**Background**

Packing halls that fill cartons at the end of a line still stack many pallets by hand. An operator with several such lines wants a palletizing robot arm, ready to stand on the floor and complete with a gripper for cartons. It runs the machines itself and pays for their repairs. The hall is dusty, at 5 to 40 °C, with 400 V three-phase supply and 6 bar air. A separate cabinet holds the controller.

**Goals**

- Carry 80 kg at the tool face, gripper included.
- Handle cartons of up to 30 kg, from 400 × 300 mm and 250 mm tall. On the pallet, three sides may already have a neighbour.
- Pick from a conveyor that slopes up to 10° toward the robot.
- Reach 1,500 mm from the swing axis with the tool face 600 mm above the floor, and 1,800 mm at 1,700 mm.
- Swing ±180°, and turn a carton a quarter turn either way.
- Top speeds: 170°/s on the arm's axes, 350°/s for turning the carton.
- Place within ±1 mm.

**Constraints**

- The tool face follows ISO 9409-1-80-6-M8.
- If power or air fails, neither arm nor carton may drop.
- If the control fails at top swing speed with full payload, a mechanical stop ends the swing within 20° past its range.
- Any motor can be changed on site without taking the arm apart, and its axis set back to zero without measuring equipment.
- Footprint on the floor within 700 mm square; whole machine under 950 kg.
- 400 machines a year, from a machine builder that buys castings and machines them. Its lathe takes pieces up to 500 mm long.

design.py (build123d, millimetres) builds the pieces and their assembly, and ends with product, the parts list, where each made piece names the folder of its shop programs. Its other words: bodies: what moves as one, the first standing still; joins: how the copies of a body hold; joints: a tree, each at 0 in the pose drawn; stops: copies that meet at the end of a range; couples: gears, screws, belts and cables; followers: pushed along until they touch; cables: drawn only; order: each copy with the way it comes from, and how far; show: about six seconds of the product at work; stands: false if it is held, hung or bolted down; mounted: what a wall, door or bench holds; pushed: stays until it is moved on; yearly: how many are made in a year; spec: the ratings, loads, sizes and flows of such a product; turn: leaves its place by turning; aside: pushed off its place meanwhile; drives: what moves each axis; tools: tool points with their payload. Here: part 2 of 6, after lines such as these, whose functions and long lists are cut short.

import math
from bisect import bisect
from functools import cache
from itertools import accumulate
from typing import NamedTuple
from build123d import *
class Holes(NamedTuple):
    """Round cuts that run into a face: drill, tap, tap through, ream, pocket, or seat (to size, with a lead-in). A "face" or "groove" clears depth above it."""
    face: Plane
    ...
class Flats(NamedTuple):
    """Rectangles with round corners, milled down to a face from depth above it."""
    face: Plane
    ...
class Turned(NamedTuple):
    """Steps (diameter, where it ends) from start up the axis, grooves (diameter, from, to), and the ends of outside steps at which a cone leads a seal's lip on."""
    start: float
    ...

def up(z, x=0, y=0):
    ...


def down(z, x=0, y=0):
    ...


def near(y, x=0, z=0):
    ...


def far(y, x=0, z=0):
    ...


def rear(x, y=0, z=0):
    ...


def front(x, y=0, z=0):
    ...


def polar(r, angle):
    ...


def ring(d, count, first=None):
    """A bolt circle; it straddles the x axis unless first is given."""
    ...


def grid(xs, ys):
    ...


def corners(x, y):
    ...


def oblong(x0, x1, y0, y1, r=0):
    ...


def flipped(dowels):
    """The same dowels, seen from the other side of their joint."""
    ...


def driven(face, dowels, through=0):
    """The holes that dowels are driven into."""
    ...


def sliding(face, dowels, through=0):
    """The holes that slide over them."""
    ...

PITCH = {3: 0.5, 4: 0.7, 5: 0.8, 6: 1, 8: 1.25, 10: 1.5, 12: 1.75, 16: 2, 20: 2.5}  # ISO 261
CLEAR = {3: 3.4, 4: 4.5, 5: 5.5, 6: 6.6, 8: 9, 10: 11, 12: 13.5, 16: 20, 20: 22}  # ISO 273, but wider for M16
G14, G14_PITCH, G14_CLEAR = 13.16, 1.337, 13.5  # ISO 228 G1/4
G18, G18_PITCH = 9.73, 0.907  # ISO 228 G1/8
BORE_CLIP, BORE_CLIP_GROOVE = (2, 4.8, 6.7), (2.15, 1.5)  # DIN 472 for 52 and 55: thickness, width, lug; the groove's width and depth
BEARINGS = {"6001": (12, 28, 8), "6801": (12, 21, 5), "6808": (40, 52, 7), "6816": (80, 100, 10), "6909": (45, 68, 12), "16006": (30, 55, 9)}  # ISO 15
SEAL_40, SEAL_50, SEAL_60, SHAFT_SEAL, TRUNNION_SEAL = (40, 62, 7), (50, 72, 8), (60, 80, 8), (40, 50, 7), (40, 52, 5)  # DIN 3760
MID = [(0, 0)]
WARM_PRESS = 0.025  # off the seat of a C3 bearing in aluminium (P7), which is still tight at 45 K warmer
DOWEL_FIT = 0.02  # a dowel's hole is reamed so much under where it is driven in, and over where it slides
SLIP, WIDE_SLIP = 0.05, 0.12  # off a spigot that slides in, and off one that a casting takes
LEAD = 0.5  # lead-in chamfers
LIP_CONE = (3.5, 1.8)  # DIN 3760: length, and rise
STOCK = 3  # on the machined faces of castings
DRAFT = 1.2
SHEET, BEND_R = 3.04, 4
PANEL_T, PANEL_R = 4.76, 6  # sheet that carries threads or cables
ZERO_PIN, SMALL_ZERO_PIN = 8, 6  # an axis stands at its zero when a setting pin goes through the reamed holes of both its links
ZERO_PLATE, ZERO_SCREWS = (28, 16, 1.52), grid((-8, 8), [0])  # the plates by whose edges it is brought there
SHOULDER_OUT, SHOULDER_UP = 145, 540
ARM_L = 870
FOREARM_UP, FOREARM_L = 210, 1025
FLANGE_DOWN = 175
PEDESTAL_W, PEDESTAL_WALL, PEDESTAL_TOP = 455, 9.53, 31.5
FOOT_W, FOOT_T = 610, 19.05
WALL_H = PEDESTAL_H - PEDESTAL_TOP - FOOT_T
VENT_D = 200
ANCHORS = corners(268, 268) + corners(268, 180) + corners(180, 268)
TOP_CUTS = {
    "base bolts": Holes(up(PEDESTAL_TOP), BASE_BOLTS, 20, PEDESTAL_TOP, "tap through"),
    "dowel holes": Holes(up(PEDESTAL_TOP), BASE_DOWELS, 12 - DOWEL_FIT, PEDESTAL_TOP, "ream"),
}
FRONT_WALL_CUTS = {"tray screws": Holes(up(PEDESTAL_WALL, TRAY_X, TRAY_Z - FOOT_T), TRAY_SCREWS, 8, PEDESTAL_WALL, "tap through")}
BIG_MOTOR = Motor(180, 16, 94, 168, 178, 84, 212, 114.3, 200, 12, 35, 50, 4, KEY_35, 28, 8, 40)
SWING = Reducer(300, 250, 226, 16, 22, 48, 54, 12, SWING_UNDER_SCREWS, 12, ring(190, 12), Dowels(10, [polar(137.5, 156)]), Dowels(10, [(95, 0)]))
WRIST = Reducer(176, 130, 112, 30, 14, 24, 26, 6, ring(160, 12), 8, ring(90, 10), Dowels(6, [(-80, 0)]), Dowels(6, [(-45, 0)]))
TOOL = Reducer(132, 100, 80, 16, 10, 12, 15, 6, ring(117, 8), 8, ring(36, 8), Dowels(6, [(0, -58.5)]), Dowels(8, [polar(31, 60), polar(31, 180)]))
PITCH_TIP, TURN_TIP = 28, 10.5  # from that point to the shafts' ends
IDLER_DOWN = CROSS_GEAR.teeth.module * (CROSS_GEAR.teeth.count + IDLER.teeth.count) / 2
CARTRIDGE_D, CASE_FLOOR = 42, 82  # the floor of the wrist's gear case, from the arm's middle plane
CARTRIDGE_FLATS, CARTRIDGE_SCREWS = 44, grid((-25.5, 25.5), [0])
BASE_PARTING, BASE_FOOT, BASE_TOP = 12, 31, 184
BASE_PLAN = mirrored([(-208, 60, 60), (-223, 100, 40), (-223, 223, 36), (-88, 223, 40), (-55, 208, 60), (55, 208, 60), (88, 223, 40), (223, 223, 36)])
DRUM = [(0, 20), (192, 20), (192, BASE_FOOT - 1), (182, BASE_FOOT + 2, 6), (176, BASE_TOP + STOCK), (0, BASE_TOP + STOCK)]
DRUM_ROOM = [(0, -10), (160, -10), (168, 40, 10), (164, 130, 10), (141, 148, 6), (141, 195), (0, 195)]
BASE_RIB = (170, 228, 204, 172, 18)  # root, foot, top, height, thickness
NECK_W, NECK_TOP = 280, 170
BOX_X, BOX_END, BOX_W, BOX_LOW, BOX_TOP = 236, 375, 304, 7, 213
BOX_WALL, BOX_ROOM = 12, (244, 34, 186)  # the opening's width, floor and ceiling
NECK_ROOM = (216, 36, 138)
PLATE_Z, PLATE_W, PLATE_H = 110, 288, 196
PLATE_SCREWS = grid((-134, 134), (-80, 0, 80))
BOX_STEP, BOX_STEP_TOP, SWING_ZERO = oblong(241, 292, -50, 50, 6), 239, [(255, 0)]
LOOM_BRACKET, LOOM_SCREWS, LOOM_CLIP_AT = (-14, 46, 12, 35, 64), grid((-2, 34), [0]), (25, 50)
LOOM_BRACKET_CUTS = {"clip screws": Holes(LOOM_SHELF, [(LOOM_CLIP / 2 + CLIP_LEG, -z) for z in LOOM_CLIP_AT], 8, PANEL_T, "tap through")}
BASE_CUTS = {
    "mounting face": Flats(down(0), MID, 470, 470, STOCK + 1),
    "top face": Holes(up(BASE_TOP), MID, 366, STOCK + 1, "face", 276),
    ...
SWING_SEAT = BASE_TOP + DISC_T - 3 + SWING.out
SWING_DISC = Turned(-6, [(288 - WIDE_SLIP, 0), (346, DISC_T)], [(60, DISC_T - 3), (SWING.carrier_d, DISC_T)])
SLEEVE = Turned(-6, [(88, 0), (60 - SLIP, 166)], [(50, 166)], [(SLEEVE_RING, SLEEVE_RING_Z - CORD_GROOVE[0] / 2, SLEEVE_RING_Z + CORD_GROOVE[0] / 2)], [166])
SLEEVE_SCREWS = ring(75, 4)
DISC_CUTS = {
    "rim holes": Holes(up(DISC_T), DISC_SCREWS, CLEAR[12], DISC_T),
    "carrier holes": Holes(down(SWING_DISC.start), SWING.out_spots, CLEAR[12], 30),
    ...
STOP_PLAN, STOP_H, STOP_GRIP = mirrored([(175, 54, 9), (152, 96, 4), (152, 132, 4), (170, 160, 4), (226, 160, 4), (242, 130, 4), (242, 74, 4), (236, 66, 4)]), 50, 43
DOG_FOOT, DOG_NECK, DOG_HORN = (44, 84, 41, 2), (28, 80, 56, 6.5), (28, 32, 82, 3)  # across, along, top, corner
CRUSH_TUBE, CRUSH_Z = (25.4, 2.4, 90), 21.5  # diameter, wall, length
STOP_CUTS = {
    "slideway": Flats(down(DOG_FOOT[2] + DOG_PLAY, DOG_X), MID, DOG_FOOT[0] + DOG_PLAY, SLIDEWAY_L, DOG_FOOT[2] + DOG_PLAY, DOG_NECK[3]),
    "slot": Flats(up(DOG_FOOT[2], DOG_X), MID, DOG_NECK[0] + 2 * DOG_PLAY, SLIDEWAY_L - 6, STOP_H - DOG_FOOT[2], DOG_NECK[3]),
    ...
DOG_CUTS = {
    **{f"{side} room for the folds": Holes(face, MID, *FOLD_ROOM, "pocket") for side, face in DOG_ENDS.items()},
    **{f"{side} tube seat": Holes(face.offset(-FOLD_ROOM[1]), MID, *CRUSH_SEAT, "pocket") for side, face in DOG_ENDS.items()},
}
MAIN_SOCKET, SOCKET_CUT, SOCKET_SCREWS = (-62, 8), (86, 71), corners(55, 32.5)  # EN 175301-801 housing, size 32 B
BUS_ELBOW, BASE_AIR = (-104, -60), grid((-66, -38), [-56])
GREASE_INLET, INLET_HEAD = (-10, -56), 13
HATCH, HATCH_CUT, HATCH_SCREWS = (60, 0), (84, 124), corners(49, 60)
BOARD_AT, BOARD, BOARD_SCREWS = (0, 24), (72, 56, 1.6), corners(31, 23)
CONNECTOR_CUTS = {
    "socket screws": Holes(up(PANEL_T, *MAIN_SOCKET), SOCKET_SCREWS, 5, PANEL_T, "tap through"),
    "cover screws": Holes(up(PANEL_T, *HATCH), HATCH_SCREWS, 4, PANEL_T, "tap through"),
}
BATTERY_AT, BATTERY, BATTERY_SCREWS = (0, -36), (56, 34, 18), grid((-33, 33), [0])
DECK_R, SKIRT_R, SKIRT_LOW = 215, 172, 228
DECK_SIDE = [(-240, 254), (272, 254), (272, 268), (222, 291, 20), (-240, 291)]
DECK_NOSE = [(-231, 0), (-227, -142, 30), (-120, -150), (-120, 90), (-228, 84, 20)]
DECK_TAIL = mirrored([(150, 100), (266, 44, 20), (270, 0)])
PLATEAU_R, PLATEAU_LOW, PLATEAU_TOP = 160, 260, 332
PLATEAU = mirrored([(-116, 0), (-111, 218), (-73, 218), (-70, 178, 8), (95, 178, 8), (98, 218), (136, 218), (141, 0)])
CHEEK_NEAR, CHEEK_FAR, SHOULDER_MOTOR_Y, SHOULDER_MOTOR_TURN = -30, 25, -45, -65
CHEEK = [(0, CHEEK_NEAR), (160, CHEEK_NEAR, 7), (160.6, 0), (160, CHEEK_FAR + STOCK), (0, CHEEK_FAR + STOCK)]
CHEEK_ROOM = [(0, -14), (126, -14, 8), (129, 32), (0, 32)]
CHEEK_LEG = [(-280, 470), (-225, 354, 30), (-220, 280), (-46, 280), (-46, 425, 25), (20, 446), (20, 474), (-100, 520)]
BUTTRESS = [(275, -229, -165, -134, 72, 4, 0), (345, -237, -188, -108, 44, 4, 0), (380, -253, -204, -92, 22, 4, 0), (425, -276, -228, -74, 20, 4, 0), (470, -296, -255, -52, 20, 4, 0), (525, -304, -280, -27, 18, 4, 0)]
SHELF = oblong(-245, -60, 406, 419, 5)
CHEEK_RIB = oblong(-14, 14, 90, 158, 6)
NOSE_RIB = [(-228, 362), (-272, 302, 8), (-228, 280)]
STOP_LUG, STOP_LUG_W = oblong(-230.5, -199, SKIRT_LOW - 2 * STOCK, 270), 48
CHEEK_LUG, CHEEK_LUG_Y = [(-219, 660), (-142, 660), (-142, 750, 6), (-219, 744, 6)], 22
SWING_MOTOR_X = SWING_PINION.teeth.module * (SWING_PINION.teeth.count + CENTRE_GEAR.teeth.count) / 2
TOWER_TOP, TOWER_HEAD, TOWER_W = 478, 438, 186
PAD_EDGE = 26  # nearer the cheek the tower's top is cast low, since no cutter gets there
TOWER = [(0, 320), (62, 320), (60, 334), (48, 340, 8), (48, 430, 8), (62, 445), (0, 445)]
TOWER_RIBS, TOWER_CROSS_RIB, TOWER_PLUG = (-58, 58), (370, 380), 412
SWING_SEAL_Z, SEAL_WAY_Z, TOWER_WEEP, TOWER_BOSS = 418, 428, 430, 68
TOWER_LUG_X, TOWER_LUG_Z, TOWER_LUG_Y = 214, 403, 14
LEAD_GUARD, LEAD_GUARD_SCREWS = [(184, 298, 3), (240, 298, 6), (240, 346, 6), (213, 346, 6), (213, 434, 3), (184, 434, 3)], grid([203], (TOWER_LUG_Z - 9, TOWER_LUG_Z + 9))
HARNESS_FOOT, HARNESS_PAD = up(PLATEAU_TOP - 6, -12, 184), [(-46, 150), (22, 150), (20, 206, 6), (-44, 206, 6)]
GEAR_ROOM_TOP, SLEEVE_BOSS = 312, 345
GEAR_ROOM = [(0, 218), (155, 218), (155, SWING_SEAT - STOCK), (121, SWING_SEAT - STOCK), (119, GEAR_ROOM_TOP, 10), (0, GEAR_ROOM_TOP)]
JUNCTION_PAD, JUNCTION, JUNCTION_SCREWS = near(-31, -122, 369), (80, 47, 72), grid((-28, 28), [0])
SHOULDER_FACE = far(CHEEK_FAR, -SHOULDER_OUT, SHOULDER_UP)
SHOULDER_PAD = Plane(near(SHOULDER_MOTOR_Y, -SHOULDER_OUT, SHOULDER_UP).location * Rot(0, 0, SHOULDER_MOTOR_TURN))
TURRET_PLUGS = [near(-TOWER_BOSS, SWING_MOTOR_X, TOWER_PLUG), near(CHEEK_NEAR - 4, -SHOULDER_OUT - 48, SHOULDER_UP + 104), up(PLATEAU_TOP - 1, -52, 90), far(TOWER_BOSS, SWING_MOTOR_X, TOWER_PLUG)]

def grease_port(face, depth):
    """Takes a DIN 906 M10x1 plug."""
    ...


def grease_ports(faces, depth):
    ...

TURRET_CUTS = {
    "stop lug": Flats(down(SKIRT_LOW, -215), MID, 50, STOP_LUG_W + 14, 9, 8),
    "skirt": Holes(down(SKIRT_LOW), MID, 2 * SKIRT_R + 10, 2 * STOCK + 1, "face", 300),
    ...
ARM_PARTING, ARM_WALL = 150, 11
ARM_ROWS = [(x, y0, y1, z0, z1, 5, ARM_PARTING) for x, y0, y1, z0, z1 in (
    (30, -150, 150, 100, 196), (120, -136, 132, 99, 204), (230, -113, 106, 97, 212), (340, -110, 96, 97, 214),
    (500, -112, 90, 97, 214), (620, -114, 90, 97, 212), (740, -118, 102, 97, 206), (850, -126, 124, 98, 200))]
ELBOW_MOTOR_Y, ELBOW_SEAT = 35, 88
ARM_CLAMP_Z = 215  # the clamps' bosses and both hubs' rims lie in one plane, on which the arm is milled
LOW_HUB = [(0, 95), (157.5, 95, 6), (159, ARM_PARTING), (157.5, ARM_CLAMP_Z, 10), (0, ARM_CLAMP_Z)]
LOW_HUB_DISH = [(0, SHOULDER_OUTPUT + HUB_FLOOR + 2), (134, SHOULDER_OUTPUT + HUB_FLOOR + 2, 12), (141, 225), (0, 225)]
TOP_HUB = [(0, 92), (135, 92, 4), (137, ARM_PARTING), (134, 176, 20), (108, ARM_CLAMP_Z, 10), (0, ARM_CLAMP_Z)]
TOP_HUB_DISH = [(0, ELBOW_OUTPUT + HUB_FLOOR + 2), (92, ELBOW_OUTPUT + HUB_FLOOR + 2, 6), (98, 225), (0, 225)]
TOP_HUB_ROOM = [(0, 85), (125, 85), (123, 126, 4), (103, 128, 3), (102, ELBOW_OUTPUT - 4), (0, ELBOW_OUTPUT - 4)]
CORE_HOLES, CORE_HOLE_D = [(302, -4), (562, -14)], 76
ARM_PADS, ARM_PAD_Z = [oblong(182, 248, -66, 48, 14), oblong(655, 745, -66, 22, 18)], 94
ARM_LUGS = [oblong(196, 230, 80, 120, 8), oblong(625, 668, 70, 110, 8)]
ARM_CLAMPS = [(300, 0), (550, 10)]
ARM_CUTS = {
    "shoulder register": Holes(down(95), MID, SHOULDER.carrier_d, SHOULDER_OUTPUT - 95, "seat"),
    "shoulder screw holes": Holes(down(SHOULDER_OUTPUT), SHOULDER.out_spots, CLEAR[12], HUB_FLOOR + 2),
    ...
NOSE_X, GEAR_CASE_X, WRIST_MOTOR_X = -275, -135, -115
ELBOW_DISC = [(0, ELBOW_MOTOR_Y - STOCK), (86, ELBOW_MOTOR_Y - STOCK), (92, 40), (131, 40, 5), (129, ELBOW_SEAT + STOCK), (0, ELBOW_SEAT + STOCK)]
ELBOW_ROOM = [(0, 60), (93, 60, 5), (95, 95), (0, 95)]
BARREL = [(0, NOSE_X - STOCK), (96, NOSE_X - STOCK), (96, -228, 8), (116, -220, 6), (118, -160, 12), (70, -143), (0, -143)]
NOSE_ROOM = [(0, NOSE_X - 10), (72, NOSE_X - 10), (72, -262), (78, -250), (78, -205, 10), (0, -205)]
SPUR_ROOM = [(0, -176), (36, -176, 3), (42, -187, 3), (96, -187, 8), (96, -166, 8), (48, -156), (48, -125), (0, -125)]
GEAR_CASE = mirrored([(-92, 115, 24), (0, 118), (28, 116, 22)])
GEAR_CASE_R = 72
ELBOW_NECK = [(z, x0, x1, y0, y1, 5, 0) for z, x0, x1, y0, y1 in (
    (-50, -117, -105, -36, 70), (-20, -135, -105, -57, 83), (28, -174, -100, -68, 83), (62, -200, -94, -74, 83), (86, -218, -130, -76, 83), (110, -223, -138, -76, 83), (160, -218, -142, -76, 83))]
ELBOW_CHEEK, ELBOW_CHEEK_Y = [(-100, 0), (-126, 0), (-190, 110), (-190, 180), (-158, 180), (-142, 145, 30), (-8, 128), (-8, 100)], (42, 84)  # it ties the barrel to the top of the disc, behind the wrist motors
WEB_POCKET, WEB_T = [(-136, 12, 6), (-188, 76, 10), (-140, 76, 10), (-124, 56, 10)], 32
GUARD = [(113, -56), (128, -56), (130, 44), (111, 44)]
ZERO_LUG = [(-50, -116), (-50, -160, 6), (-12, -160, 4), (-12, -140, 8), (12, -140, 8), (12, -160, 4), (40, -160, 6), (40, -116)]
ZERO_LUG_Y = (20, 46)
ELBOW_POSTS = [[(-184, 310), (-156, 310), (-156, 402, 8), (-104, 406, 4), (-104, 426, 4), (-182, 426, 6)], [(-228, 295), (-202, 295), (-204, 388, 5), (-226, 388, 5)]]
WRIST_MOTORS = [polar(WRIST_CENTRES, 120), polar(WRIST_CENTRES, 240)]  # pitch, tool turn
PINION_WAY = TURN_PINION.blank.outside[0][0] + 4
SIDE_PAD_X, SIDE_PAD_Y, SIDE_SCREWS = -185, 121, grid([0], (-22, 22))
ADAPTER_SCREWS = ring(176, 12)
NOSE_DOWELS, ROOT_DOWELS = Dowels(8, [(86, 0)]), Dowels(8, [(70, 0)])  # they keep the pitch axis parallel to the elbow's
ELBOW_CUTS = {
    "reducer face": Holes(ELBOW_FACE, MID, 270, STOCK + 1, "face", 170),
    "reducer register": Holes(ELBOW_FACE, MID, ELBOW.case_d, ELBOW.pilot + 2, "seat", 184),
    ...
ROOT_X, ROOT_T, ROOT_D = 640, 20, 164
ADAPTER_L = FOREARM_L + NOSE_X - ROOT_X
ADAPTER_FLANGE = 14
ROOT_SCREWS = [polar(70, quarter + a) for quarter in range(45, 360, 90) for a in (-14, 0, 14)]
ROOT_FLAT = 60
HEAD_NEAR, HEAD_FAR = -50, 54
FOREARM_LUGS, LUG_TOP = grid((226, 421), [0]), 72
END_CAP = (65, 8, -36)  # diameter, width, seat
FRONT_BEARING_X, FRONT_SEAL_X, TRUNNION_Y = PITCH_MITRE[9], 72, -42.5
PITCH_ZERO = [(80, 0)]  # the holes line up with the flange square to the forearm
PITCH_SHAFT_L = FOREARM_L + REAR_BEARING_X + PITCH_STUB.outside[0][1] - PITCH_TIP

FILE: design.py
# The turn shaft runs in the pitch shaft alone. Both outer rings slide, and a wave spring under the rear one draws the shaft against the front one's shoulder
TURN_SPRING, TURN_SPRING_ROOM = (18, 20.7, 0.2), 1
TURN_SHAFT_L = PITCH_SHAFT_L + 2 * (PITCH_TIP - TURN_TIP) + TURN_SPRING_ROOM
HEAD_PLUGS = [down(-56), up(56)]
FOREARM_CUTS = {
    **grease_ports(HEAD_PLUGS, 23),
    "root face": Holes(rear(ROOT_X), MID, 196, STOCK + 4, "face", 96),
    "root register": Holes(rear(ROOT_X), MID, 110, 7, "seat", 100),
    "root screw holes": Holes(rear(ROOT_X), ROOT_SCREWS, CLEAR[8], ROOT_T + 3),
    "reducer face": Holes(far(HEAD_FAR), MID, 160, STOCK + 3, "face", 60),
    "zero boss": Holes(far(HEAD_FAR), PITCH_ZERO, 30, STOCK, "face"),
    "pad": Flats(near(HEAD_NEAR), PITCH_ZERO, 50, 44, STOCK, 8),
    "reducer register": Holes(far(HEAD_FAR), MID, 70, 8, "seat", 62),
    "reducer screws": Holes(far(HEAD_FAR), WRIST.out_spots, 8, 16, "tap"),
    "trunnion face": Holes(near(HEAD_NEAR), MID, 140, STOCK + 3, "face", 34),
    "trunnion bearing seat": Holes(near(HEAD_NEAR), MID, BEARINGS["6808"][1] - WARM_PRESS, TRUNNION_Y + BEARINGS["6808"][2] - HEAD_NEAR, "seat", 38),
    "trunnion passage": Holes(near(TRUNNION_Y + BEARINGS["6808"][2]), MID, 48, 6, "pocket", 38),
    "accessory threads": Holes(near(HEAD_NEAR), grid([86], (-7, 7)), 4, 7, "tap"),
    "reducer dowel": driven(far(HEAD_FAR), WRIST.out_dowels),
    "zero hole": Holes(far(HEAD_FAR), PITCH_ZERO, SMALL_ZERO_PIN, 10, "ream"),
    "root dowel": sliding(rear(ROOT_X), ROOT_DOWELS),
    "cap approach": Holes(front(-76), MID, END_CAP[0] + 5, 76 + END_CAP[2] - END_CAP[1], "pocket", 56),
    "cap seat": Holes(front(END_CAP[2] - END_CAP[1]), MID, *END_CAP[:2], "seat", 56),
    "gear passage": Holes(front(END_CAP[2]), MID, 64, 6, "pocket", 56),
    "shaft bearing seat": Holes(front(FRONT_BEARING_X - 8), MID, BEARINGS["16006"][1] - WARM_PRESS, 8 + BEARINGS["16006"][2], "seat", 34),
    "shaft seal seat": Holes(front(FRONT_BEARING_X + BEARINGS["16006"][2]), MID, SHAFT_SEAL[1], FRONT_SEAL_X - FRONT_BEARING_X - BEARINGS["16006"][2], "seat", 34),
    "shaft passage": Holes(front(FRONT_SEAL_X), MID, 44, 8, "pocket", 34),
    **{f"{name} circlip groove": Holes(face, MID, BEARINGS[size][1] + 2 * BORE_CLIP_GROOVE[1], BORE_CLIP_GROOVE[0], "groove")
       for name, face, size in (("trunnion", near(TRUNNION_Y), "6808"), ("shaft", front(FRONT_BEARING_X), "16006"))},
    "lug tops": Holes(up(LUG_TOP), FOREARM_LUGS, 56, STOCK + 1, "face"),
    "lug threads": Holes(up(LUG_TOP), FOREARM_LUGS, 8, 14, "tap"),
}
ROOT_SEATS = {f"screw seat {k + 1}": Flats(Plane(Rot(45 + 90 * k, 0, 0) * up(ROOT_FLAT - 1, ROOT_X - ROOT_T - 10).location), MID, 20, 140, 25, 8) for k in range(4)}
ADAPTER_LUG = far(79, 0, 16)
ADAPTER_CUTS = {
    "flange holes": Holes(up(ADAPTER_L), ADAPTER_SCREWS, CLEAR[8], ADAPTER_FLANGE),
    "forearm screws": Holes(down(0), ROOT_SCREWS, 8, 19, "tap"),
    "nose dowel": sliding(up(ADAPTER_L), NOSE_DOWELS),
    "root dowel": driven(down(0), ROOT_DOWELS),
    "holder seat": Flats(ADAPTER_LUG, MID, 56, 26, 2, 8),
    "holder thread": Holes(ADAPTER_LUG, MID, 8, 14, "tap"),
}

# ---------------------------------------------------------------- wrist: origin at the wrist centre, the flange toward -z

CASE_IN, CASE_OUT, RING_IN = -52, -104, 56
RING_OUT, RING_R = 92, 98
WRIST_SEAT = -138
CASE_PLAN = [(0, 46), (-46, 44, 12), (-51, -37, 200), (-48, -123, 12), (0, -125), (48, -123, 12), (51, -37, 200), (46, 44, 12)]
CASE_POCKET = (66, 141, 12)  # width, length, corner
TOOL_HOUSING = [(0, -65), (15, -68, 10), (74, -104, 10), (76, WRIST_SEAT - STOCK), (0, WRIST_SEAT - STOCK)]
BRIDGE = [(30, -88), (58, -80), (88, -80), (88, -100, 10), (70, -128, 6), (30, -128)]
COVER_T, COVER_SCREWS = 18, grid((-37, 37), [34]) + grid((-42, 42), [-37]) + grid((-39.5, 39.5), [-106])
COVER_SIDE = [(-130, -5), (50, -5), (50, 8), (26, COVER_T - 0.5, 20), (-92, COVER_T - 0.5, 20), (-130, 7)]
COVER_END = [(-56, -5), (56, -5), (56, 6), (32, COVER_T - 1, 20), (-32, COVER_T - 1, 20), (-56, 6)]
COVER_SEAT, COVER_STOCK = 7, 5
CROSS_AXES = grid([0], (0, -2 * IDLER_DOWN))
CASE_PLUGS, MITRE_PLUGS = [rear(50, -93, -12), front(-50, -93, -12)], [rear(75, 0, -112), front(-75, 0, -112)]
WRIST_CUTS = {
    **grease_ports(CASE_PLUGS, 18),
    **{f"mitre grease port {k + 1}": grease_port(face, 11)._replace(kind="tap") for k, face in enumerate(MITRE_PLUGS)},
    **{f"mitre grease way {k + 1}": Holes(face, MID, 9, 55) for k, face in enumerate(MITRE_PLUGS)},
    "ring face": Holes(far(RING_OUT), MID, 216, 8, "face", 116),
    "pitch reducer register": Holes(far(RING_OUT), MID, WRIST.case_d, RING_OUT - RING_IN + 1, "seat", 120),
    "pitch reducer screws": Holes(far(RING_OUT), WRIST.spots, 6, 21, "tap"),
    "open screw holes": Holes(far(RING_OUT), [s for s in WRIST.spots if s[1] < 50], 5, RING_OUT - RING_IN),
    "pitch dowel": driven(far(RING_OUT), WRIST.dowels),
    "pitch zero hole": Holes(far(RING_OUT), PITCH_ZERO, SMALL_ZERO_PIN, RING_OUT - RING_IN, "ream"),
    "tool dowel": driven(down(WRIST_SEAT), TOOL.dowels),
    "turn zero hole": Holes(front(-TOOL_HOUSING[3][0], 0, WRIST_SEAT + 10), MID, SMALL_ZERO_PIN, 10, "ream"),  # a gauge with two pins goes into this hole and the flange's
    "cover face": Flats(near(CASE_OUT), [(0, -40)], 130, 200, 8),
    "gear pocket": Flats(near(-CASE_FLOOR), [(0, -IDLER_DOWN)], *CASE_POCKET[:2], -CASE_OUT - CASE_FLOOR, CASE_POCKET[2]),
    "upper cartridge seat": Holes(near(-CASE_FLOOR), CROSS_AXES[:1], CARTRIDGE_D, CASE_FLOOR + CASE_IN + 1, "seat"),
    "lower cartridge seat": Holes(near(-CASE_FLOOR), CROSS_AXES[1:], CARTRIDGE_D, CASE_FLOOR - 8, "seat"),
    "idler stud hole": Holes(near(-CASE_FLOOR), [(0, -IDLER_DOWN)], 12 - DOWEL_FIT, 16, "ream"),
    "cartridge screws": Holes(near(-CASE_FLOOR), [(x, z) for _, z in CROSS_AXES for x, _ in CARTRIDGE_SCREWS], 4, 12, "tap"),
    "cover screws": Holes(near(CASE_OUT), COVER_SCREWS, 5, 12, "tap"),
    "tool reducer face": Holes(down(WRIST_SEAT), MID, 186, STOCK + 4, "face", 86),
    "tool reducer register": Holes(down(WRIST_SEAT), MID, TOOL.case_d, TOOL.pilot + 1, "seat"),
    "mitre gear room": Holes(down(WRIST_SEAT + TOOL.pilot + 1), MID, 44, 26, "pocket"),
    "tool reducer screws": Holes(down(WRIST_SEAT), TOOL.spots, 6, 13, "tap"),
}
COVER_CUTS = {
    "joint face": Flats(down(0), [(0, 40)], 130, 200, COVER_STOCK + 1),
    "room for the shaft ends": Flats(down(3), [(0, IDLER_DOWN)], 40, 126, 3, 12),
    "screw holes": Holes(up(COVER_SEAT), COVER_SCREWS, CLEAR[5], COVER_SEAT),
    "screw seats": Holes(up(COVER_T), COVER_SCREWS, 13, COVER_T - COVER_SEAT, "pocket"),
}
PITCH_COVER = Turned(1, [(2 * RING_R, 22), (146, 32), (110, 38)], [(WRIST.flange_d + 0.2, WRIST.flange), (133, 28)])
PITCH_COVER_CUTS = {"holes for screws and setting pin": Holes(up(22), WRIST.spots + PITCH_ZERO, CLEAR[6], 8)}
FLANGE_T, FLANGE_WEB = FLANGE_DOWN + WRIST_SEAT - TOOL.out, 9
TOOL_FLANGE = Turned(-2, [(100, FLANGE_T)], [(TOOL.carrier_d, 0), (16, FLANGE_WEB), (50, FLANGE_T)])  # ISO 9409-1-80-6-M8
TOOL_SCREWS, TOOL_DOWEL = ring(80, 6), [(40, 0)]
FLANGE_CUTS = {
    "screw holes": Holes(up(FLANGE_WEB), TOOL.out_spots, CLEAR[8], FLANGE_WEB),
    "carrier dowels": driven(down(0), flipped(TOOL.out_dowels)),  # unevenly spaced, so that the flange goes on one way only
    "zero hole": Holes(front(-TOOL_FLANGE.outside[0][0] / 2, 0, FLANGE_T / 2), MID, SMALL_ZERO_PIN, 8, "ream"),
    "tool screws": Holes(up(FLANGE_T), TOOL_SCREWS, 8, 15, "tap"),
    "dowel hole": Holes(up(FLANGE_T), TOOL_DOWEL, 8 + DOWEL_FIT, 10, "ream"),
}

# ---------------------------------------------------------------- gripper: origin on the flange's face

GRIP_PLATE, GRIP_T, GRIP_SPIGOT = (-156, 92, 130), 12, 4  # ends, half width
GRIP_PILOT = TOOL_FLANGE.inside[-1][0] - SLIP
RAIL_X, RAIL_Y, RAIL_L, RAIL_W, RAIL_H, RAIL_SINK = -52, 112, 280, 15, 10, 4.5  # miniature profile rail 15
RAIL_HOLES = grid(range(-120, 121, 40), [0])
RAIL_SCREWS = RAIL_HOLES[1:]  # the rails stand out over the plate's edge
CARRIAGE, CARRIAGE_X, CARRIAGE_HOLES = (58.8, 32, 16), (-110, 3), corners(12.5, 12.5)
JAW_ARM = (-284, 40, 34.925, 25.4)  # ends, width, height
JAW_SCREWS = (-272, -256)
JAW_W, JAW_X, JAW_NOSE_X, JAW_STROKE = 254, -238, -190, 50  # it stands closed, its cups' lips 7 outside the top cups, and opens away from them
JAW_LINE = [(JAW_ARM[0], CARRIAGE[2]), (JAW_X, CARRIAGE[2]), (JAW_X, -114), (JAW_NOSE_X, -177), (JAW_NOSE_X, -376)]
JAW_CHEEK = [*JAW_LINE[:4], (JAW_NOSE_X, -376, 2), (-213, -376, 2), (-213, -261, 10), (-260, -185, 10), (-265, -8, 10)]
SIDE_CUPS, CUP_STEM_L = grid((-60, 60), (-280, -345)), 66
JAW_SLOPE = Vector(JAW_LINE[3]) - Vector(JAW_LINE[2])
JAW_TUBE_HOLE = Plane((JAW_X + JAW_SLOPE.X / 2, 0, JAW_LINE[2][1] + JAW_SLOPE.Y / 2), (0, 1, 0), (-JAW_SLOPE.Y, 0, JAW_SLOPE.X)).offset(-SHEET)
JAW_BUFFER, JAW_BUFFER_AT = (35, 33), [(0, -241)]  # diameter, height; the side cups draw the carton up to it
JAW_WINDOW, JAW_SPARE_HOLES = oblong(-100, -70, -223, -209, 2), grid((-92, 92), [-345])
DISTRIBUTOR, DISTRIBUTOR_SCREWS, DISTRIBUTOR_PORTS = (100, 24, 22), grid((-43, 43), [0]), grid((-27, -9, 27, 9), [0])  # length, height, depth
DISTRIBUTOR_FACE = front(JAW_NOSE_X - SHEET, 0, -218)
POST_X, POST_Y, POST_H = (-80, 70), 70, 46
POST = Turned(0, [(14.287, POST_H)], [(6.6, POST_H)])
CROSS_BAR = (22.225, 15.875, 290)
BEAM_TOP = -GRIP_T - POST_H - CROSS_BAR[1]
BEAM_ENDS, BEAM_W, BEAM_R, BEAM_BORE, BEAM_Y = (-148, 122), 40, 6, 8, 125
CUP_X, BEAM_PORT = (-100, -13, 74), -124
TOP_CUP, SIDE_CUP = (80, 32), (50, 37)  # lip, height of the rubber
CYLINDER_X, CYLINDER_Z = GRIP_PLATE[0], -42
CYLINDER_FOOT = (40, 56, 54)  # length, width, height
CYLINDER_SCREWS = grid([CYLINDER_X + 28], (-18, 18))
CYLINDER_FOOT_CUTS = {"screws": Holes(up(0, -CYLINDER_X), CYLINDER_SCREWS, 4, PANEL_T, "tap through")}
CYLINDER_PORTS, ROD_END = Holes(far(13), grid([0], (8.5, 105.5)), G18, 6, "tap through", pitch=G18_PITCH), 100
THROTTLE_OUTLET = (22, 0, 9)
EJECTOR_AT, EJECTOR = (-4, -98), (58, 86, 50)
VALVE_AT, VALVE = (10, 80), (96, 26, 30)
EJECTOR_COILS = (-27, -9, 9, 27)  # suction and blow-off valve of each channel
# Push-in ports. The ejector's: air, the top cups' channel to each beam, the side cups' channel
EJECTOR_PORTS, PORT_L = [far(EJECTOR[1] / 2, 12, -35), *(front(-EJECTOR[0] / 2, y, -35) for y in (-22, -2, 18))], 8
UNIT_SCREWS = grid((-18, 18), [0])
EJECTOR_SCREW_Y = -78
HOLDER_X, HOLDER_POST, HOLDER_TURN, LEAD_HOLES = -148, 30, -30, grid([-72], (-44, 44))
LEAD_GROMMET, TUBE_GROMMET = (13.5, 10, GRIP_T), (30, 25, SHEET)  # hole, bore, panel
GRIP_CUTS = {
    "holder thread": Holes(up(0, HOLDER_X), MID, 8, GRIP_T, "tap through"),
    "holes for the leads": Holes(up(0), LEAD_HOLES, LEAD_GROMMET[0], GRIP_T),
    "flange screws": Holes(up(0), TOOL_SCREWS, CLEAR[8], GRIP_T),
    "dowel hole": Holes(up(0), TOOL_DOWEL, 8 - DOWEL_FIT, GRIP_T, "ream"),
    "rail screws": Holes(up(0, RAIL_X), [(x, y) for y in (-RAIL_Y, RAIL_Y) for x, _ in RAIL_SCREWS], 3, GRIP_T, "tap through"),
    "post screws": Holes(up(0), grid(POST_X, (-POST_Y, POST_Y)), CLEAR[6], GRIP_T),
    "foot screws": Holes(up(0), CYLINDER_SCREWS, CLEAR[4], GRIP_T),
    "unit screws": Holes(up(0), [(x + u, y) for x, y in ((EJECTOR_AT[0], EJECTOR_SCREW_Y), VALVE_AT) for u, _ in UNIT_SCREWS], CLEAR[5], GRIP_T),
}
ARM_CARRIAGE_HOLES = [(x + u, v) for x in CARRIAGE_X for u, v in CARRIAGE_HOLES]
ARM_SCREW_SEAT = 16.5
JAW_ARM_CUTS = {
    "counterbores": Holes(up(JAW_ARM[3]), ARM_CARRIAGE_HOLES, 6.5, JAW_ARM[3] - ARM_SCREW_SEAT, "pocket"),
    "carriage screws": Holes(down(0), ARM_CARRIAGE_HOLES, CLEAR[3], ARM_SCREW_SEAT),
    "jaw screws": Holes(down(0), grid(JAW_SCREWS, [0]), 6, 16, "tap"),
}
CROSS_BAR_CUTS = {
    "post screws": Holes(up(CROSS_BAR[1]), grid([0], (-POST_Y, POST_Y)), 6, CROSS_BAR[1], "tap through"),
    "beam screws": Holes(up(CROSS_BAR[1]), grid([0], (-BEAM_Y, BEAM_Y)), CLEAR[6], CROSS_BAR[1]),
}
BEAM_CUTS = {
    "bar screws": Holes(up(BEAM_W / 2), grid(POST_X, [0]), 6, 11, "tap"),  # blind, so that the bore stays tight
    "vacuum port": Holes(up(BEAM_W / 2), [(BEAM_PORT, 0)], G14, 17, "tap", pitch=G14_PITCH),
    "cup ports": Holes(down(-BEAM_W / 2), grid(CUP_X, [0]), G14, 17, "tap", pitch=G14_PITCH),
}
CONDUIT_D, HARNESS_D, SLEEVE_D = 34, 42, 46
HOOD_L, FITTING_L, STANDOFF_L = 96, 21, 10
HOLDER_RISE, HARNESS_RISE = 24, 28  # from a holder's foot to the conduit's axis


# ---------------------------------------------------------------- features

def outline(points, plane=Plane.XY):
    """A sketch through corners (u, v) or (u, v, radius)."""
    edges, ends = [], []
    if sum(a[0] * b[1] - a[1] * b[0] for a, b in zip(points, points[1:] + points[:1])) < 0:
        points = points[::-1]
    for k, corner in enumerate(points):
        before, here, after = (Vector(*p[:2]) for p in (points[k - 1], corner, points[(k + 1) % len(points)]))
        a, b, r = (before - here).normalized(), (after - here).normalized(), sum(corner[2:])
        half = math.radians(a.get_angle(b)) / 2
        ends.append((here + a * (r / math.tan(half)), here + b * (r / math.tan(half))))
        edges.append([Edge.make_three_point_arc(ends[k][0], here + (a + b).normalized() * (r / math.sin(half) - r), ends[k][1])] if r else [])
    for k, (_, end) in enumerate(ends):
        edges[k].append(Edge.make_line(end, ends[(k + 1) % len(ends)][0]))
    return plane * Face(Wire(sum(edges, [])))


def disc(d, plane=Plane.XY):
    return plane * Face(Wire.make_circle(d / 2))


def hexagon(flats, plane=Plane.XY):
    return outline(ring(flats / math.cos(math.radians(30)), 6, 0), plane)


def spun(profile, plane=Plane.XY):
    """A profile (radius, height) revolved about the plane's normal."""
    return plane * Solid.revolve(outline(profile, Plane.XZ), 360, Axis.Z)


def rod(d, z0, z1, plane=Plane.XY):
    return Solid.make_cylinder(d / 2, z1 - z0, plane.offset(z0))


def drafted(sketch, back, ahead, draft=DRAFT):
    """A sketch on the parting, drawn out to both sides with draft."""
    with BuildPart() as prism:
        extrude(sketch, ahead, taper=draft)
        extrude(-sketch, back, taper=draft)
    return prism.part


def slab(plans, height, side, reach):
    """Sketches extruded by height and trimmed to a drafted side view."""
    with BuildPart() as trimmed:
        for plan in plans:
            extrude(plan, height)
        add(drafted(side, reach, reach), mode=Mode.INTERSECT)
    return trimmed.part


def stepped(start, steps, side, lead=LEAD, coned=()):
    """The line (radius, height) along steps, with a chamfer on each edge; side is 1 outside and -1 in a bore."""
    line, radii = [], [None] + [d / 2 for d, _ in steps] + [None]
    for k, (z0, (d, z1)) in enumerate(zip([start] + [z for _, z in steps], steps)):
        low, high = (other is None or (d / 2 - other) * side > 1.5 * lead and d > 10 for other in (radii[k], radii[k + 2]))
        (run0, rise0), (run1, rise1) = (LIP_CONE if z in coned else (lead, lead) for z in (z0, z1))
        line += [(d / 2 - side * rise0, z0), (d / 2, z0 + run0)] if low else [(d / 2, z0)]
        line += [(d / 2, z1 - run1), (d / 2 - side * rise1, z1)] if high else [(d / 2, z1)]
    return line


def lathe_lines(sizes):
    """The outside and the bore of a turned piece."""
    end = sizes.outside[-1][1]
    lead = LEAD if min(d for d, _ in sizes.outside) > 40 else 0.3
    bore = stepped(sizes.start, sizes.inside, -1, lead) or [(0, sizes.start), (0, end)]
    if bore[-1][1] < end:
        bore[-2:] = [(bore[-2][0], bore[-1][1]), (0, bore[-1][1]), (0, end)]
    return stepped(sizes.start, sizes.outside, 1, lead, sizes.coned), bore


def is_inner(sizes, groove):
    """A groove at the floor of a bore's first step is chip room for the broach."""
    return bool(sizes.inside) and groove[2] == sizes.inside[0][1]


def turned(sizes):
    outside, bore = lathe_lines(sizes)
    with BuildPart() as piece:
        revolve(outline(outside + bore[::-1], Plane.XZ), Axis.Z)
        for groove in sizes.grooves:
            d, z0, z1 = groove
            add(rod(d, z0, z1) if is_inner(sizes, groove) else spun(oblong(d / 2, d, z0, z1)), mode=Mode.SUBTRACT)
    return piece.part


def tap_drill(cut):
    """A thread's core diameter, and how deep that is drilled."""
    pitch = cut.pitch or PITCH[cut.d]
    return {8: 6.8, 12: 10.2}.get(cut.d, round(cut.d - pitch, 1)), cut.depth + 2 * pitch * (cut.kind == "tap")


def cutter(cut):
    """The room that one cut leaves, with its face on z = 0."""
    if isinstance(cut, Flats):
        return Solid.extrude(outline(oblong(-cut.w / 2, cut.w / 2, -cut.h / 2, cut.h / 2, cut.r)), (0, 0, cut.depth))
    r = cut.d / 2
    if cut.kind == "seat":
        return spun([(0, -cut.depth), (r, -cut.depth), (r, -LEAD), (r + LEAD, 0), (0, 0)])
    if cut.kind == "tap":
        core, deep = tap_drill(cut)
        return spun([(0, -deep), (core / 2, -deep), (core / 2, -cut.depth), (r, -cut.depth), (r, 0), (0, 0)])
    return rod(cut.d, 0, cut.depth) if cut.kind in ("face", "groove") else rod(cut.d, -cut.depth, 0)


def on(face, spots=MID, lift=0):
    """Places on a plane or in a frame."""
    frame = face.location if isinstance(face, Plane) else face
    return [frame * Pos(u, v, lift) for u, v in spots]


def machine(*cuts):
    """Takes the cuts out of the piece that is being built."""
    add([place * room for cut in cuts for room in [cutter(cut)] for place in on(cut.face, cut.spots)], mode=Mode.SUBTRACT)


def pierce(spots, d, thickness, face=Plane.XY):
    """Plain holes through a plate that lies on the face."""
    machine(Holes(face.offset(thickness), spots, d, thickness))


def bent(line, t, r, plane):
    """The section of a sheet that lies to the right of the line, with inside radius r."""
    points = [Vector(*p) for p in line]
    ways = [(b - a).normalized() for a, b in zip(points, points[1:])]
    face, back = [], []
    for p, a, b in zip(points, ways[:1] + ways, ways + ways[-1:]):
        turn, across = a.cross(b).Z, Vector(a.Y + b.Y, -a.X - b.X) * (t / (1 + a.dot(b)))
        radii = (0, 0) if abs(turn) < 1e-9 else (r, r + t) if turn > 0 else (r + t, r)
        face.append((p.X, p.Y, radii[0]))
        back.append((p.X + across.X, p.Y + across.Y, radii[1]))
    return outline(face + back[::-1], plane)


def half_tooth(module, count, r, backlash):
    """Half the angle of a 20 degree involute tooth at radius r."""
    involute = lambda a: math.tan(a) - a
    pressure, pitch_r = math.radians(20), module * count / 2
    return math.degrees((math.pi * module / 2 - backlash) / (2 * pitch_r) + involute(pressure) - involute(math.acos(min(pitch_r * math.cos(pressure) / r, 1))))


def backlash(teeth):
    return 0.06 * teeth.module


def toothed(teeth):
    """The sketch of a spur gear; one tooth stands on +x."""
    m, z = teeth.module, teeth.count
    root, pitch, tip = m * (z / 2 - 1.25), m * z / 2, m * (z / 2 + 1)
    low = max(root + 0.3 * m, pitch * math.cos(math.radians(20)))
    flank = [(r, half_tooth(m, z, r, backlash(teeth))) for r in (low, pitch, tip)]
    edges = []
    for k in range(z):
        rising, falling, following = ([polar(r, 360 * n / z + side * a) for r, a in flank] for n, side in ((k, -1), (k, 1), (k + 1, -1)))
        floor = [polar(root, 360 * (k + 0.5) / z + side * math.degrees((0.28 if z > 70 else 0.2) * m / root)) for side in (-1, 1)]
        feet = [polar(root + 0.25 * m, 360 * n / z + side * flank[0][1]) for n, side in ((k, 1), (k + 1, -1))] if low > root + 0.4 * m else []
        gap = [falling[0], *feet[:1], *floor, *feet[1:], following[0]]
        edges += [Edge.make_three_point_arc(*rising), Edge.make_three_point_arc(rising[2], polar(tip, 360 * k / z), falling[2]), Edge.make_three_point_arc(*falling[::-1])]
        edges += [Edge.make_line(a, b) for a, b in zip(gap, gap[1:])]
    return Pos(0, 0, teeth.start) * Face(Wire(edges))


def key_seat(key, d, z):
    """The floor of a keyway on the +x side of a shaft along z."""
    return Plane((d / 2 - key.shaft, 0, z), (0, 0, 1), (1, 0, 0))


def shaft_keyway(key, d, z):
    with BuildSketch(key_seat(key, d, z)) as slot:
        SlotOverall(key.length, key.w)
    extrude(slot.sketch, key.h, mode=Mode.SUBTRACT)


def hub_keyway(key, d, length):
    extrude(outline(oblong(0, d / 2 + key.hub, -key.w / 2, key.w / 2)), length, mode=Mode.SUBTRACT)


def section(x, y0, y1, z0, z1, n, mid, slope):
    """The outline across x: y0 to y1 wide at height mid, z0 to z1 high; n is 2 for an ellipse and 6 nearly square. Both halves lean in by slope."""
    y, half, edges = (y0 + y1) / 2, (y1 - y0) / 2, []
    for high in (z1 - mid, z0 - mid):
        lean = slope * abs(high)
        turns = [k * math.pi / 400 for k in range(401)]
        rise = [abs(math.sin(t)) ** (2 / n) if 0 < k < 400 else 0 for k, t in enumerate(turns)]
        fine = [Vector(x, y + (half - lean * r) * math.copysign(abs(math.cos(t)) ** (2 / n), math.cos(t)), mid + high * r) for t, r in zip(turns, rise)]
        run = [0, *accumulate((b - a).length for a, b in zip(fine, fine[1:]))]
        spots = [(bisect(run, s := run[-1] * k / 12) - 1, s) for k in range(1, 12)]
        points = [fine[0], *(fine[i] + (fine[i + 1] - fine[i]) * ((s - run[i]) / (run[i + 1] - run[i])) for i, s in spots), fine[-1]]
        ways = [Vector(0, -lean, way * high).normalized() * (run[-1] / 12) for way in (1, -1)]
        edges.append(Edge.make_spline(points, ways, parameters=list(range(13)), scale=False))
    return Wire(edges)


def even(rows, count=20):
    """Rows at even steps, on curves that pass through the given ones and never overshoot them."""
    steps = [b[0] - a[0] for a, b in zip(rows, rows[1:])]
    rates = [[(v - u) / h for u, v in zip(a, b)] for a, b, h in zip(rows, rows[1:], steps)]
    slopes = [rates[0], *([2 * p * q / (p + q) if p * q > 0 else 0 for p, q in zip(a, b)] for a, b in zip(rates, rates[1:])), rates[-1]]
    out = []
    for i in range(count):
        s, k = i * sum(steps) / (count - 1), 0
        while k < len(steps) - 1 and s > steps[k]:
            s, k = s - steps[k], k + 1
        t, h = s / steps[k], steps[k]
        out.append([(1 + 2 * t) * (1 - t) ** 2 * a + t * (1 - t) ** 2 * h * p + t * t * (3 - 2 * t) * b + t * t * (t - 1) * h * q for a, b, p, q in zip(rows[k], rows[k + 1], slopes[k], slopes[k + 1])])
    return out


def sculpted(rows, wall=0, plane=Plane.XY):
    """A smooth loft along x through rows (x, y0, y1, z0, z1, n, mid); with wall, the room inside it."""
    rows = [(x, y0 + wall, y1 - wall, z0 + wall, z1 - wall, n, mid) for x, y0, y1, z0, z1, n, mid in rows]
    return Solid.make_loft([plane * section(*row, math.tan(math.radians(2))) for row in even(rows)])


# ---------------------------------------------------------------- pedestal

def make_pedestal_foot():
    with BuildPart() as foot:
        with BuildSketch():
            RectangleRounded(FOOT_W, FOOT_W, 12)
            Circle(VENT_D / 2, mode=Mode.SUBTRACT)
        extrude(amount=FOOT_T)
        pierce(ANCHORS, CLEAR[16], FOOT_T)
    return foot.part


def make_pedestal_wall():
    """Each wall butts against the next one's back, so all four are of one width."""
    with BuildPart() as wall:
        extrude(outline(oblong(-PEDESTAL_W / 2, PEDESTAL_W / 2 - PEDESTAL_WALL, 0, WALL_H)), PEDESTAL_WALL)
    return wall.part


def make_pedestal_front_wall():
    with BuildPart() as wall:
        add(make_pedestal_wall())
        machine(*FRONT_WALL_CUTS.values())
    return wall.part


def make_pedestal_top():
    with BuildPart() as top:
        with BuildSketch():
            Rectangle(PEDESTAL_W, PEDESTAL_W)
            Circle(VENT_D / 2, mode=Mode.SUBTRACT)
        extrude(amount=PEDESTAL_TOP)
        machine(*TOP_CUTS.values())
    return top.part


# ---------------------------------------------------------------- base

@cache
def base_skin():
    root, foot, top, high, t = BASE_RIB
    parting = up(BASE_PARTING)
    with BuildPart() as box:
        add(drafted(outline(oblong(BOX_X, BOX_END + 6, -BOX_W / 2, BOX_W / 2, 6), parting), BASE_PARTING - BOX_LOW, BOX_TOP - BASE_PARTING))
        chamfer(box.faces().sort_by(Axis.Z)[-1].edges(), 1.5)
    with BuildPart() as neck:
        extrude(outline(oblong(100, BOX_X + 20, -NECK_W / 2, NECK_W / 2), parting), NECK_TOP - BASE_PARTING, taper=DRAFT)
        fillet(neck.faces().sort_by(Axis.Z)[-1].edges().filter_by(Axis.X), 10)
    with BuildPart() as rib:
        loft([outline(oblong(root, foot, -t / 2 - 3, t / 2 + 3, 8), up(BASE_FOOT - 2)), outline(oblong(root, top, -t / 2 + 1, t / 2 - 1, 6), up(high))])
    with BuildPart() as skin:
        add(drafted(outline(BASE_PLAN, parting), BASE_PARTING + STOCK, BASE_FOOT - BASE_PARTING))
        fillet(skin.faces().sort_by(Axis.Z)[-1].edges(), 2.5)
        add([spun(DRUM), neck.part, box.part])
        extrude(outline(BOX_STEP, up(BOX_TOP - 4)), BOX_STEP_TOP - BOX_TOP + 4, taper=DRAFT)
        with PolarLocations(0, 4, 45):
            add(rib.part)
    return skin.part

@cache
def base_room():
    with BuildPart() as room:
        add(spun(DRUM_ROOM))
        for (w, low, high), x0, x1 in ((NECK_ROOM, 100, BOX_X + 20), (BOX_ROOM, BOX_X + 16, BOX_END + 12)):
            extrude(outline(oblong(-w / 2, w / 2, low, high, 12), rear(x0)), x1 - x0)
        extrude(outline(oblong(16 - BOX_W / 2, BOX_W / 2 - 16, BOX_LOW + BOX_WALL, BOX_TOP - BOX_WALL, 12), rear(BOX_X + 16)), BOX_END - BOX_X - 40)
    return room.part


def make_base():
    with BuildPart() as base:
        add(base_skin())
        add(base_room(), mode=Mode.SUBTRACT)
        machine(*BASE_CUTS.values())
    return base.part


def make_swing_disc():
    with BuildPart() as plate:
        add(turned(SWING_DISC))
        machine(*DISC_CUTS.values())
    return plate.part


def make_cable_sleeve():
    with BuildPart() as sleeve:
        add(turned(SLEEVE))
        pierce(SLEEVE_SCREWS, CLEAR[5], -SLEEVE.start, down(0))
    return sleeve.part


def make_stop_block():
    with BuildPart() as block:
        extrude(outline(STOP_PLAN), STOP_H)
        machine(*STOP_CUTS.values())
    return block.part


def make_swing_dog():
    """Its greased foot slides between the base and the stop block, and its horn stands square in the way of the turret's lug."""
    with BuildPart() as dog:
        for across, along, top, corner in (DOG_FOOT, DOG_NECK, DOG_HORN):
            with BuildSketch():
                RectangleRounded(across, along, corner)
            extrude(amount=top)
        machine(*DOG_CUTS.values())
    return dog.part


def make_crush_tube():
    return tube(*CRUSH_TUBE)


def make_loom_bracket():
    """It is clipped to the loom on the bench, and keeps twist and pull off the main socket's contacts."""
    x0, x1, head, drop, reach = LOOM_BRACKET
    with BuildPart() as bracket:
        extrude(bent([(head, 0), (-drop, 0), (-drop, -reach)], PANEL_T, PANEL_R, rear(x0)), x1 - x0)
        pierce(LOOM_SCREWS, CLEAR[6], PANEL_T)
        machine(*LOOM_BRACKET_CUTS.values())
    return bracket.part


def make_connector_plate():
    with BuildPart() as plate:
        with BuildSketch():
            RectangleRounded(PLATE_W, PLATE_H, 6)
            for at, size in ((MAIN_SOCKET, SOCKET_CUT), (HATCH, HATCH_CUT)):
                with Locations(at):
                    RectangleRounded(*size, 3, mode=Mode.SUBTRACT)
        extrude(amount=PANEL_T)
        pierce(PLATE_SCREWS, CLEAR[6], PANEL_T)
        pierce(BASE_AIR + [GREASE_INLET], G14_CLEAR, PANEL_T)
        pierce([BUS_ELBOW], 20.5, PANEL_T)
        machine(*CONNECTOR_CUTS.values())
    return plate.part


def make_battery_cover():
    with BuildPart() as cover:
        with BuildSketch():
            RectangleRounded(HATCH_CUT[0] + 28, HATCH_CUT[1] + 12, 5)
        extrude(amount=SHEET)
        pierce(HATCH_SCREWS, CLEAR[4], SHEET)
        pierce(BOARD_SCREWS, CLEAR[3], SHEET, up(0, *BOARD_AT))
        pierce(BATTERY_SCREWS, CLEAR[3], SHEET, up(0, *BATTERY_AT))
    return cover.part


def make_battery_board():
    with BuildPart() as board:
        with BuildSketch():
            Rectangle(*BOARD[:2])
        extrude(amount=BOARD[2])
        pierce(BOARD_SCREWS, 3.2, BOARD[2])
    return board.part


# ---------------------------------------------------------------- turret

def motor_flange(motor, grow=0, plane=Plane.XY):
    """The square of a motor's flange, with round corners about its screws."""
    half = motor.flange / 2 + grow
    return outline(oblong(-half, half, -half, half, 2.4 * motor.screw + grow), plane)


@cache
def turret_skin():
    parting, x, half = Plane.XZ, SWING_MOTOR_X, TOWER_W / 2
    with BuildPart() as head:
        low, high = TOWER_TOP - 1, TOWER_TOP + STOCK + 2
        add(drafted(outline([(x - half, TOWER_HEAD, 4), (x + half, TOWER_HEAD, 4), (x + half, high), (PAD_EDGE, high), (PAD_EDGE, low), (x - half, low, 4)], parting), half, half))
        add(rod(234, TOWER_HEAD, TOWER_TOP + 10, up(0, x)), mode=Mode.INTERSECT)
    with BuildPart() as rib:
        add(drafted(outline(oblong(-8, 8, PLATEAU_TOP - 10, TOWER_HEAD + 10), parting), 78, 78))
        fillet([e for e in rib.edges().filter_by(Axis.Z) if abs(e.center().Y) > 1], 5)
    with BuildPart() as skin:
        add(slab([disc(2 * DECK_R), outline(DECK_NOSE), outline(DECK_TAIL)], PLATEAU_TOP, outline(DECK_SIDE, parting), 230))
        add(slab([disc(2 * PLATEAU_R), outline(PLATEAU), outline(HARNESS_PAD)], PLATEAU_TOP + 1, outline(oblong(-200, 200, PLATEAU_LOW, PLATEAU_TOP), parting), 230))
        add(slab([disc(2 * SKIRT_R)], PLATEAU_TOP, outline(oblong(-200, 200, SKIRT_LOW - 2 * STOCK, PLATEAU_LOW + 8), parting), 230))
        add(spun([(0, 320), (66, 320), (56, SLEEVE_BOSS - 4, 6), (0, SLEEVE_BOSS + 1)]))
        add(drafted(outline(CHEEK_LEG, parting), CHEEK_FAR - 3, -CHEEK_NEAR - 2))
        add(spun(CHEEK, SHOULDER_FACE.offset(-CHEEK_FAR)))
        extrude(motor_flange(BIG_MOTOR, 3, SHOULDER_PAD.offset(-20)), 20 + STOCK, taper=3)
        add(sculpted(BUTTRESS, plane=Plane.ZX))
        add(drafted(outline(SHELF, parting), 10, 72))
        add(drafted(outline(NOSE_RIB, parting), 20, 20))
        add(drafted(outline(STOP_LUG, parting), STOP_LUG_W / 2, STOP_LUG_W / 2))
        add(drafted(outline(CHEEK_LUG, parting), CHEEK_LUG_Y, CHEEK_LUG_Y))
        extrude(disc(34, TURRET_PLUGS[1].offset(-5)), 5, taper=20)
        add([spun(TOWER, up(0, x)), head.part])
        add(drafted(outline(oblong(x - 60, x + 82, 285, TOWER_HEAD + 10), parting), 10, 10))
        add(drafted(outline(oblong(x + 60, TOWER_LUG_X, TOWER_LUG_Z - 15, TOWER_LUG_Z + 15), parting), TOWER_LUG_Y, TOWER_LUG_Y))
        with Locations([(x + side, 0) for side in TOWER_RIBS]):
            add(rib.part)
        add(drafted(outline(oblong(x + TOWER_RIBS[0], x + TOWER_RIBS[1], *TOWER_CROSS_RIB), parting), 72, 72))
        extrude(disc(36, near(0, x, TOWER_PLUG)), TOWER_BOSS, taper=2)
        extrude(-outline(oblong(x - 18, x + 18, TOWER_PLUG - 18, TOWER_HEAD + 20, 14), parting), TOWER_BOSS, taper=2)
        extrude(outline(CHEEK_RIB, near(CHEEK_NEAR + 4, -SHOULDER_OUT, SHOULDER_UP)), 14, taper=10)
        extrude(outline(oblong(-42, 42, -44, 40, 6), JUNCTION_PAD.offset(-6)), 6, taper=5)
    return skin.part


@cache
def turret_room():
    with BuildPart() as room:
        add([spun(GEAR_ROOM), spun(CHEEK_ROOM, SHOULDER_FACE.offset(-CHEEK_FAR))])
        add(rod(56, SWING_SEAT + SWING.pilot + 4, TOWER_TOP + 12, up(0, SWING_MOTOR_X)))
    return room.part


def make_turret():
    with BuildPart() as turret:
        add(turret_skin())
        add(turret_room(), mode=Mode.SUBTRACT)
        machine(*TURRET_CUTS.values())
    return turret.part


def make_lead_guard():
    with BuildPart() as guard:
        extrude(outline(LEAD_GUARD), SHEET)
        pierce(LEAD_GUARD_SCREWS, CLEAR[5], SHEET)
    return guard.part


def make_zero_plate():
    with BuildPart() as plate:
        with BuildSketch():
            RectangleRounded(*ZERO_PLATE[:2], 1)
        extrude(amount=ZERO_PLATE[2])
        pierce(ZERO_SCREWS, CLEAR[3], ZERO_PLATE[2])
    return plate.part


# ---------------------------------------------------------------- lower arm

@cache
def lower_arm_skin():
    with BuildPart() as skin:
        add(sculpted(ARM_ROWS))
        add([spun(LOW_HUB), spun(TOP_HUB, up(0, ARM_L))])
        for pad in ARM_PADS:
            extrude(-outline(pad, up(ARM_PAD_Z + 12)), 12, taper=15)
        for lug in ARM_LUGS:
            add(drafted(outline(lug, up(ARM_PARTING)), 52, 20, 2))
        for spot in ARM_CLAMPS:
            extrude(disc(46, up(ARM_CLAMP_Z - 10, *spot)), 10, taper=15)
        add([spun(LOW_HUB_DISH), spun(TOP_HUB_DISH, up(0, ARM_L)), spun(TOP_HUB_ROOM, up(0, ARM_L))], mode=Mode.SUBTRACT)
    return skin.part


@cache
def lower_arm_room():
    with BuildPart() as room:
        add(sculpted(ARM_ROWS, ARM_WALL))
        add([rod(312, 0, 300), rod(276, 0, 300, up(0, ARM_L))], mode=Mode.SUBTRACT)
        add([rod(CORE_HOLE_D, 90, 130, up(0, *spot)) for spot in CORE_HOLES])
    return room.part


def make_lower_arm():
    with BuildPart() as arm:
        add(lower_arm_skin())
        add(lower_arm_room(), mode=Mode.SUBTRACT)
        machine(*ARM_CUTS.values())
    return arm.part


# ---------------------------------------------------------------- elbow

@cache
def elbow_housing_skin():
    parting, axis = Plane.XZ, rear(0, 0, FOREARM_UP)
    with BuildPart() as guard:  # the wall round the front of the motor, falling away toward the lug
        revolve(Rot(0, 70, 0) * outline(GUARD), Axis.Y, 118)
        split(bisect_by=Plane((-120, -52, 0), z_dir=(-0.6, 1, 0)))
    with BuildPart() as skin:
        add([spun(ELBOW_DISC, far(0)), spun(BARREL, axis)])
        add(slab([outline(GEAR_CASE, axis), disc(2 * GEAR_CASE_R, axis)], -220, outline(oblong(-200, GEAR_CASE_X + 5, 0, 400), parting), 100))
        add(sculpted(ELBOW_NECK, plane=Plane.ZX))
        extrude(-outline(ELBOW_CHEEK, near(ELBOW_CHEEK_Y[0])), ELBOW_CHEEK_Y[1] - ELBOW_CHEEK_Y[0], taper=DRAFT)
        add(guard.part)
        extrude(outline(ZERO_LUG, near(ZERO_LUG_Y[1])), ZERO_LUG_Y[1] - ZERO_LUG_Y[0])
        for post in ELBOW_POSTS:
            add(drafted(outline(post, parting), 16, 16, 2))
        add(drafted(outline(oblong(-22, 22, -40, 40, 10), near(0, SIDE_PAD_X, FOREARM_UP)), SIDE_PAD_Y + STOCK, SIDE_PAD_Y + STOCK))
        for mouth in (-outline(WEB_POCKET, near(-ELBOW_SEAT)), outline(WEB_POCKET, near(ELBOW_SEAT))):
            extrude(mouth, ELBOW_SEAT - WEB_T / 2, taper=2, mode=Mode.SUBTRACT)
        add(spun(ELBOW_ROOM, far(0)), mode=Mode.SUBTRACT)
    return skin.part


@cache
def elbow_housing_room():
    with BuildPart() as room:
        add([spun(profile, rear(0, 0, FOREARM_UP)) for profile in (NOSE_ROOM, SPUR_ROOM)])
        add([rod(PINION_WAY + 4, -175, GEAR_CASE_X + 10, rear(0, y, FOREARM_UP + z)) for y, z in WRIST_MOTORS])
    return room.part


def make_elbow_housing():
    with BuildPart() as housing:
        add(elbow_housing_skin())
        add(elbow_housing_room(), mode=Mode.SUBTRACT)
        machine(*ELBOW_CUTS.values())
    return housing.part
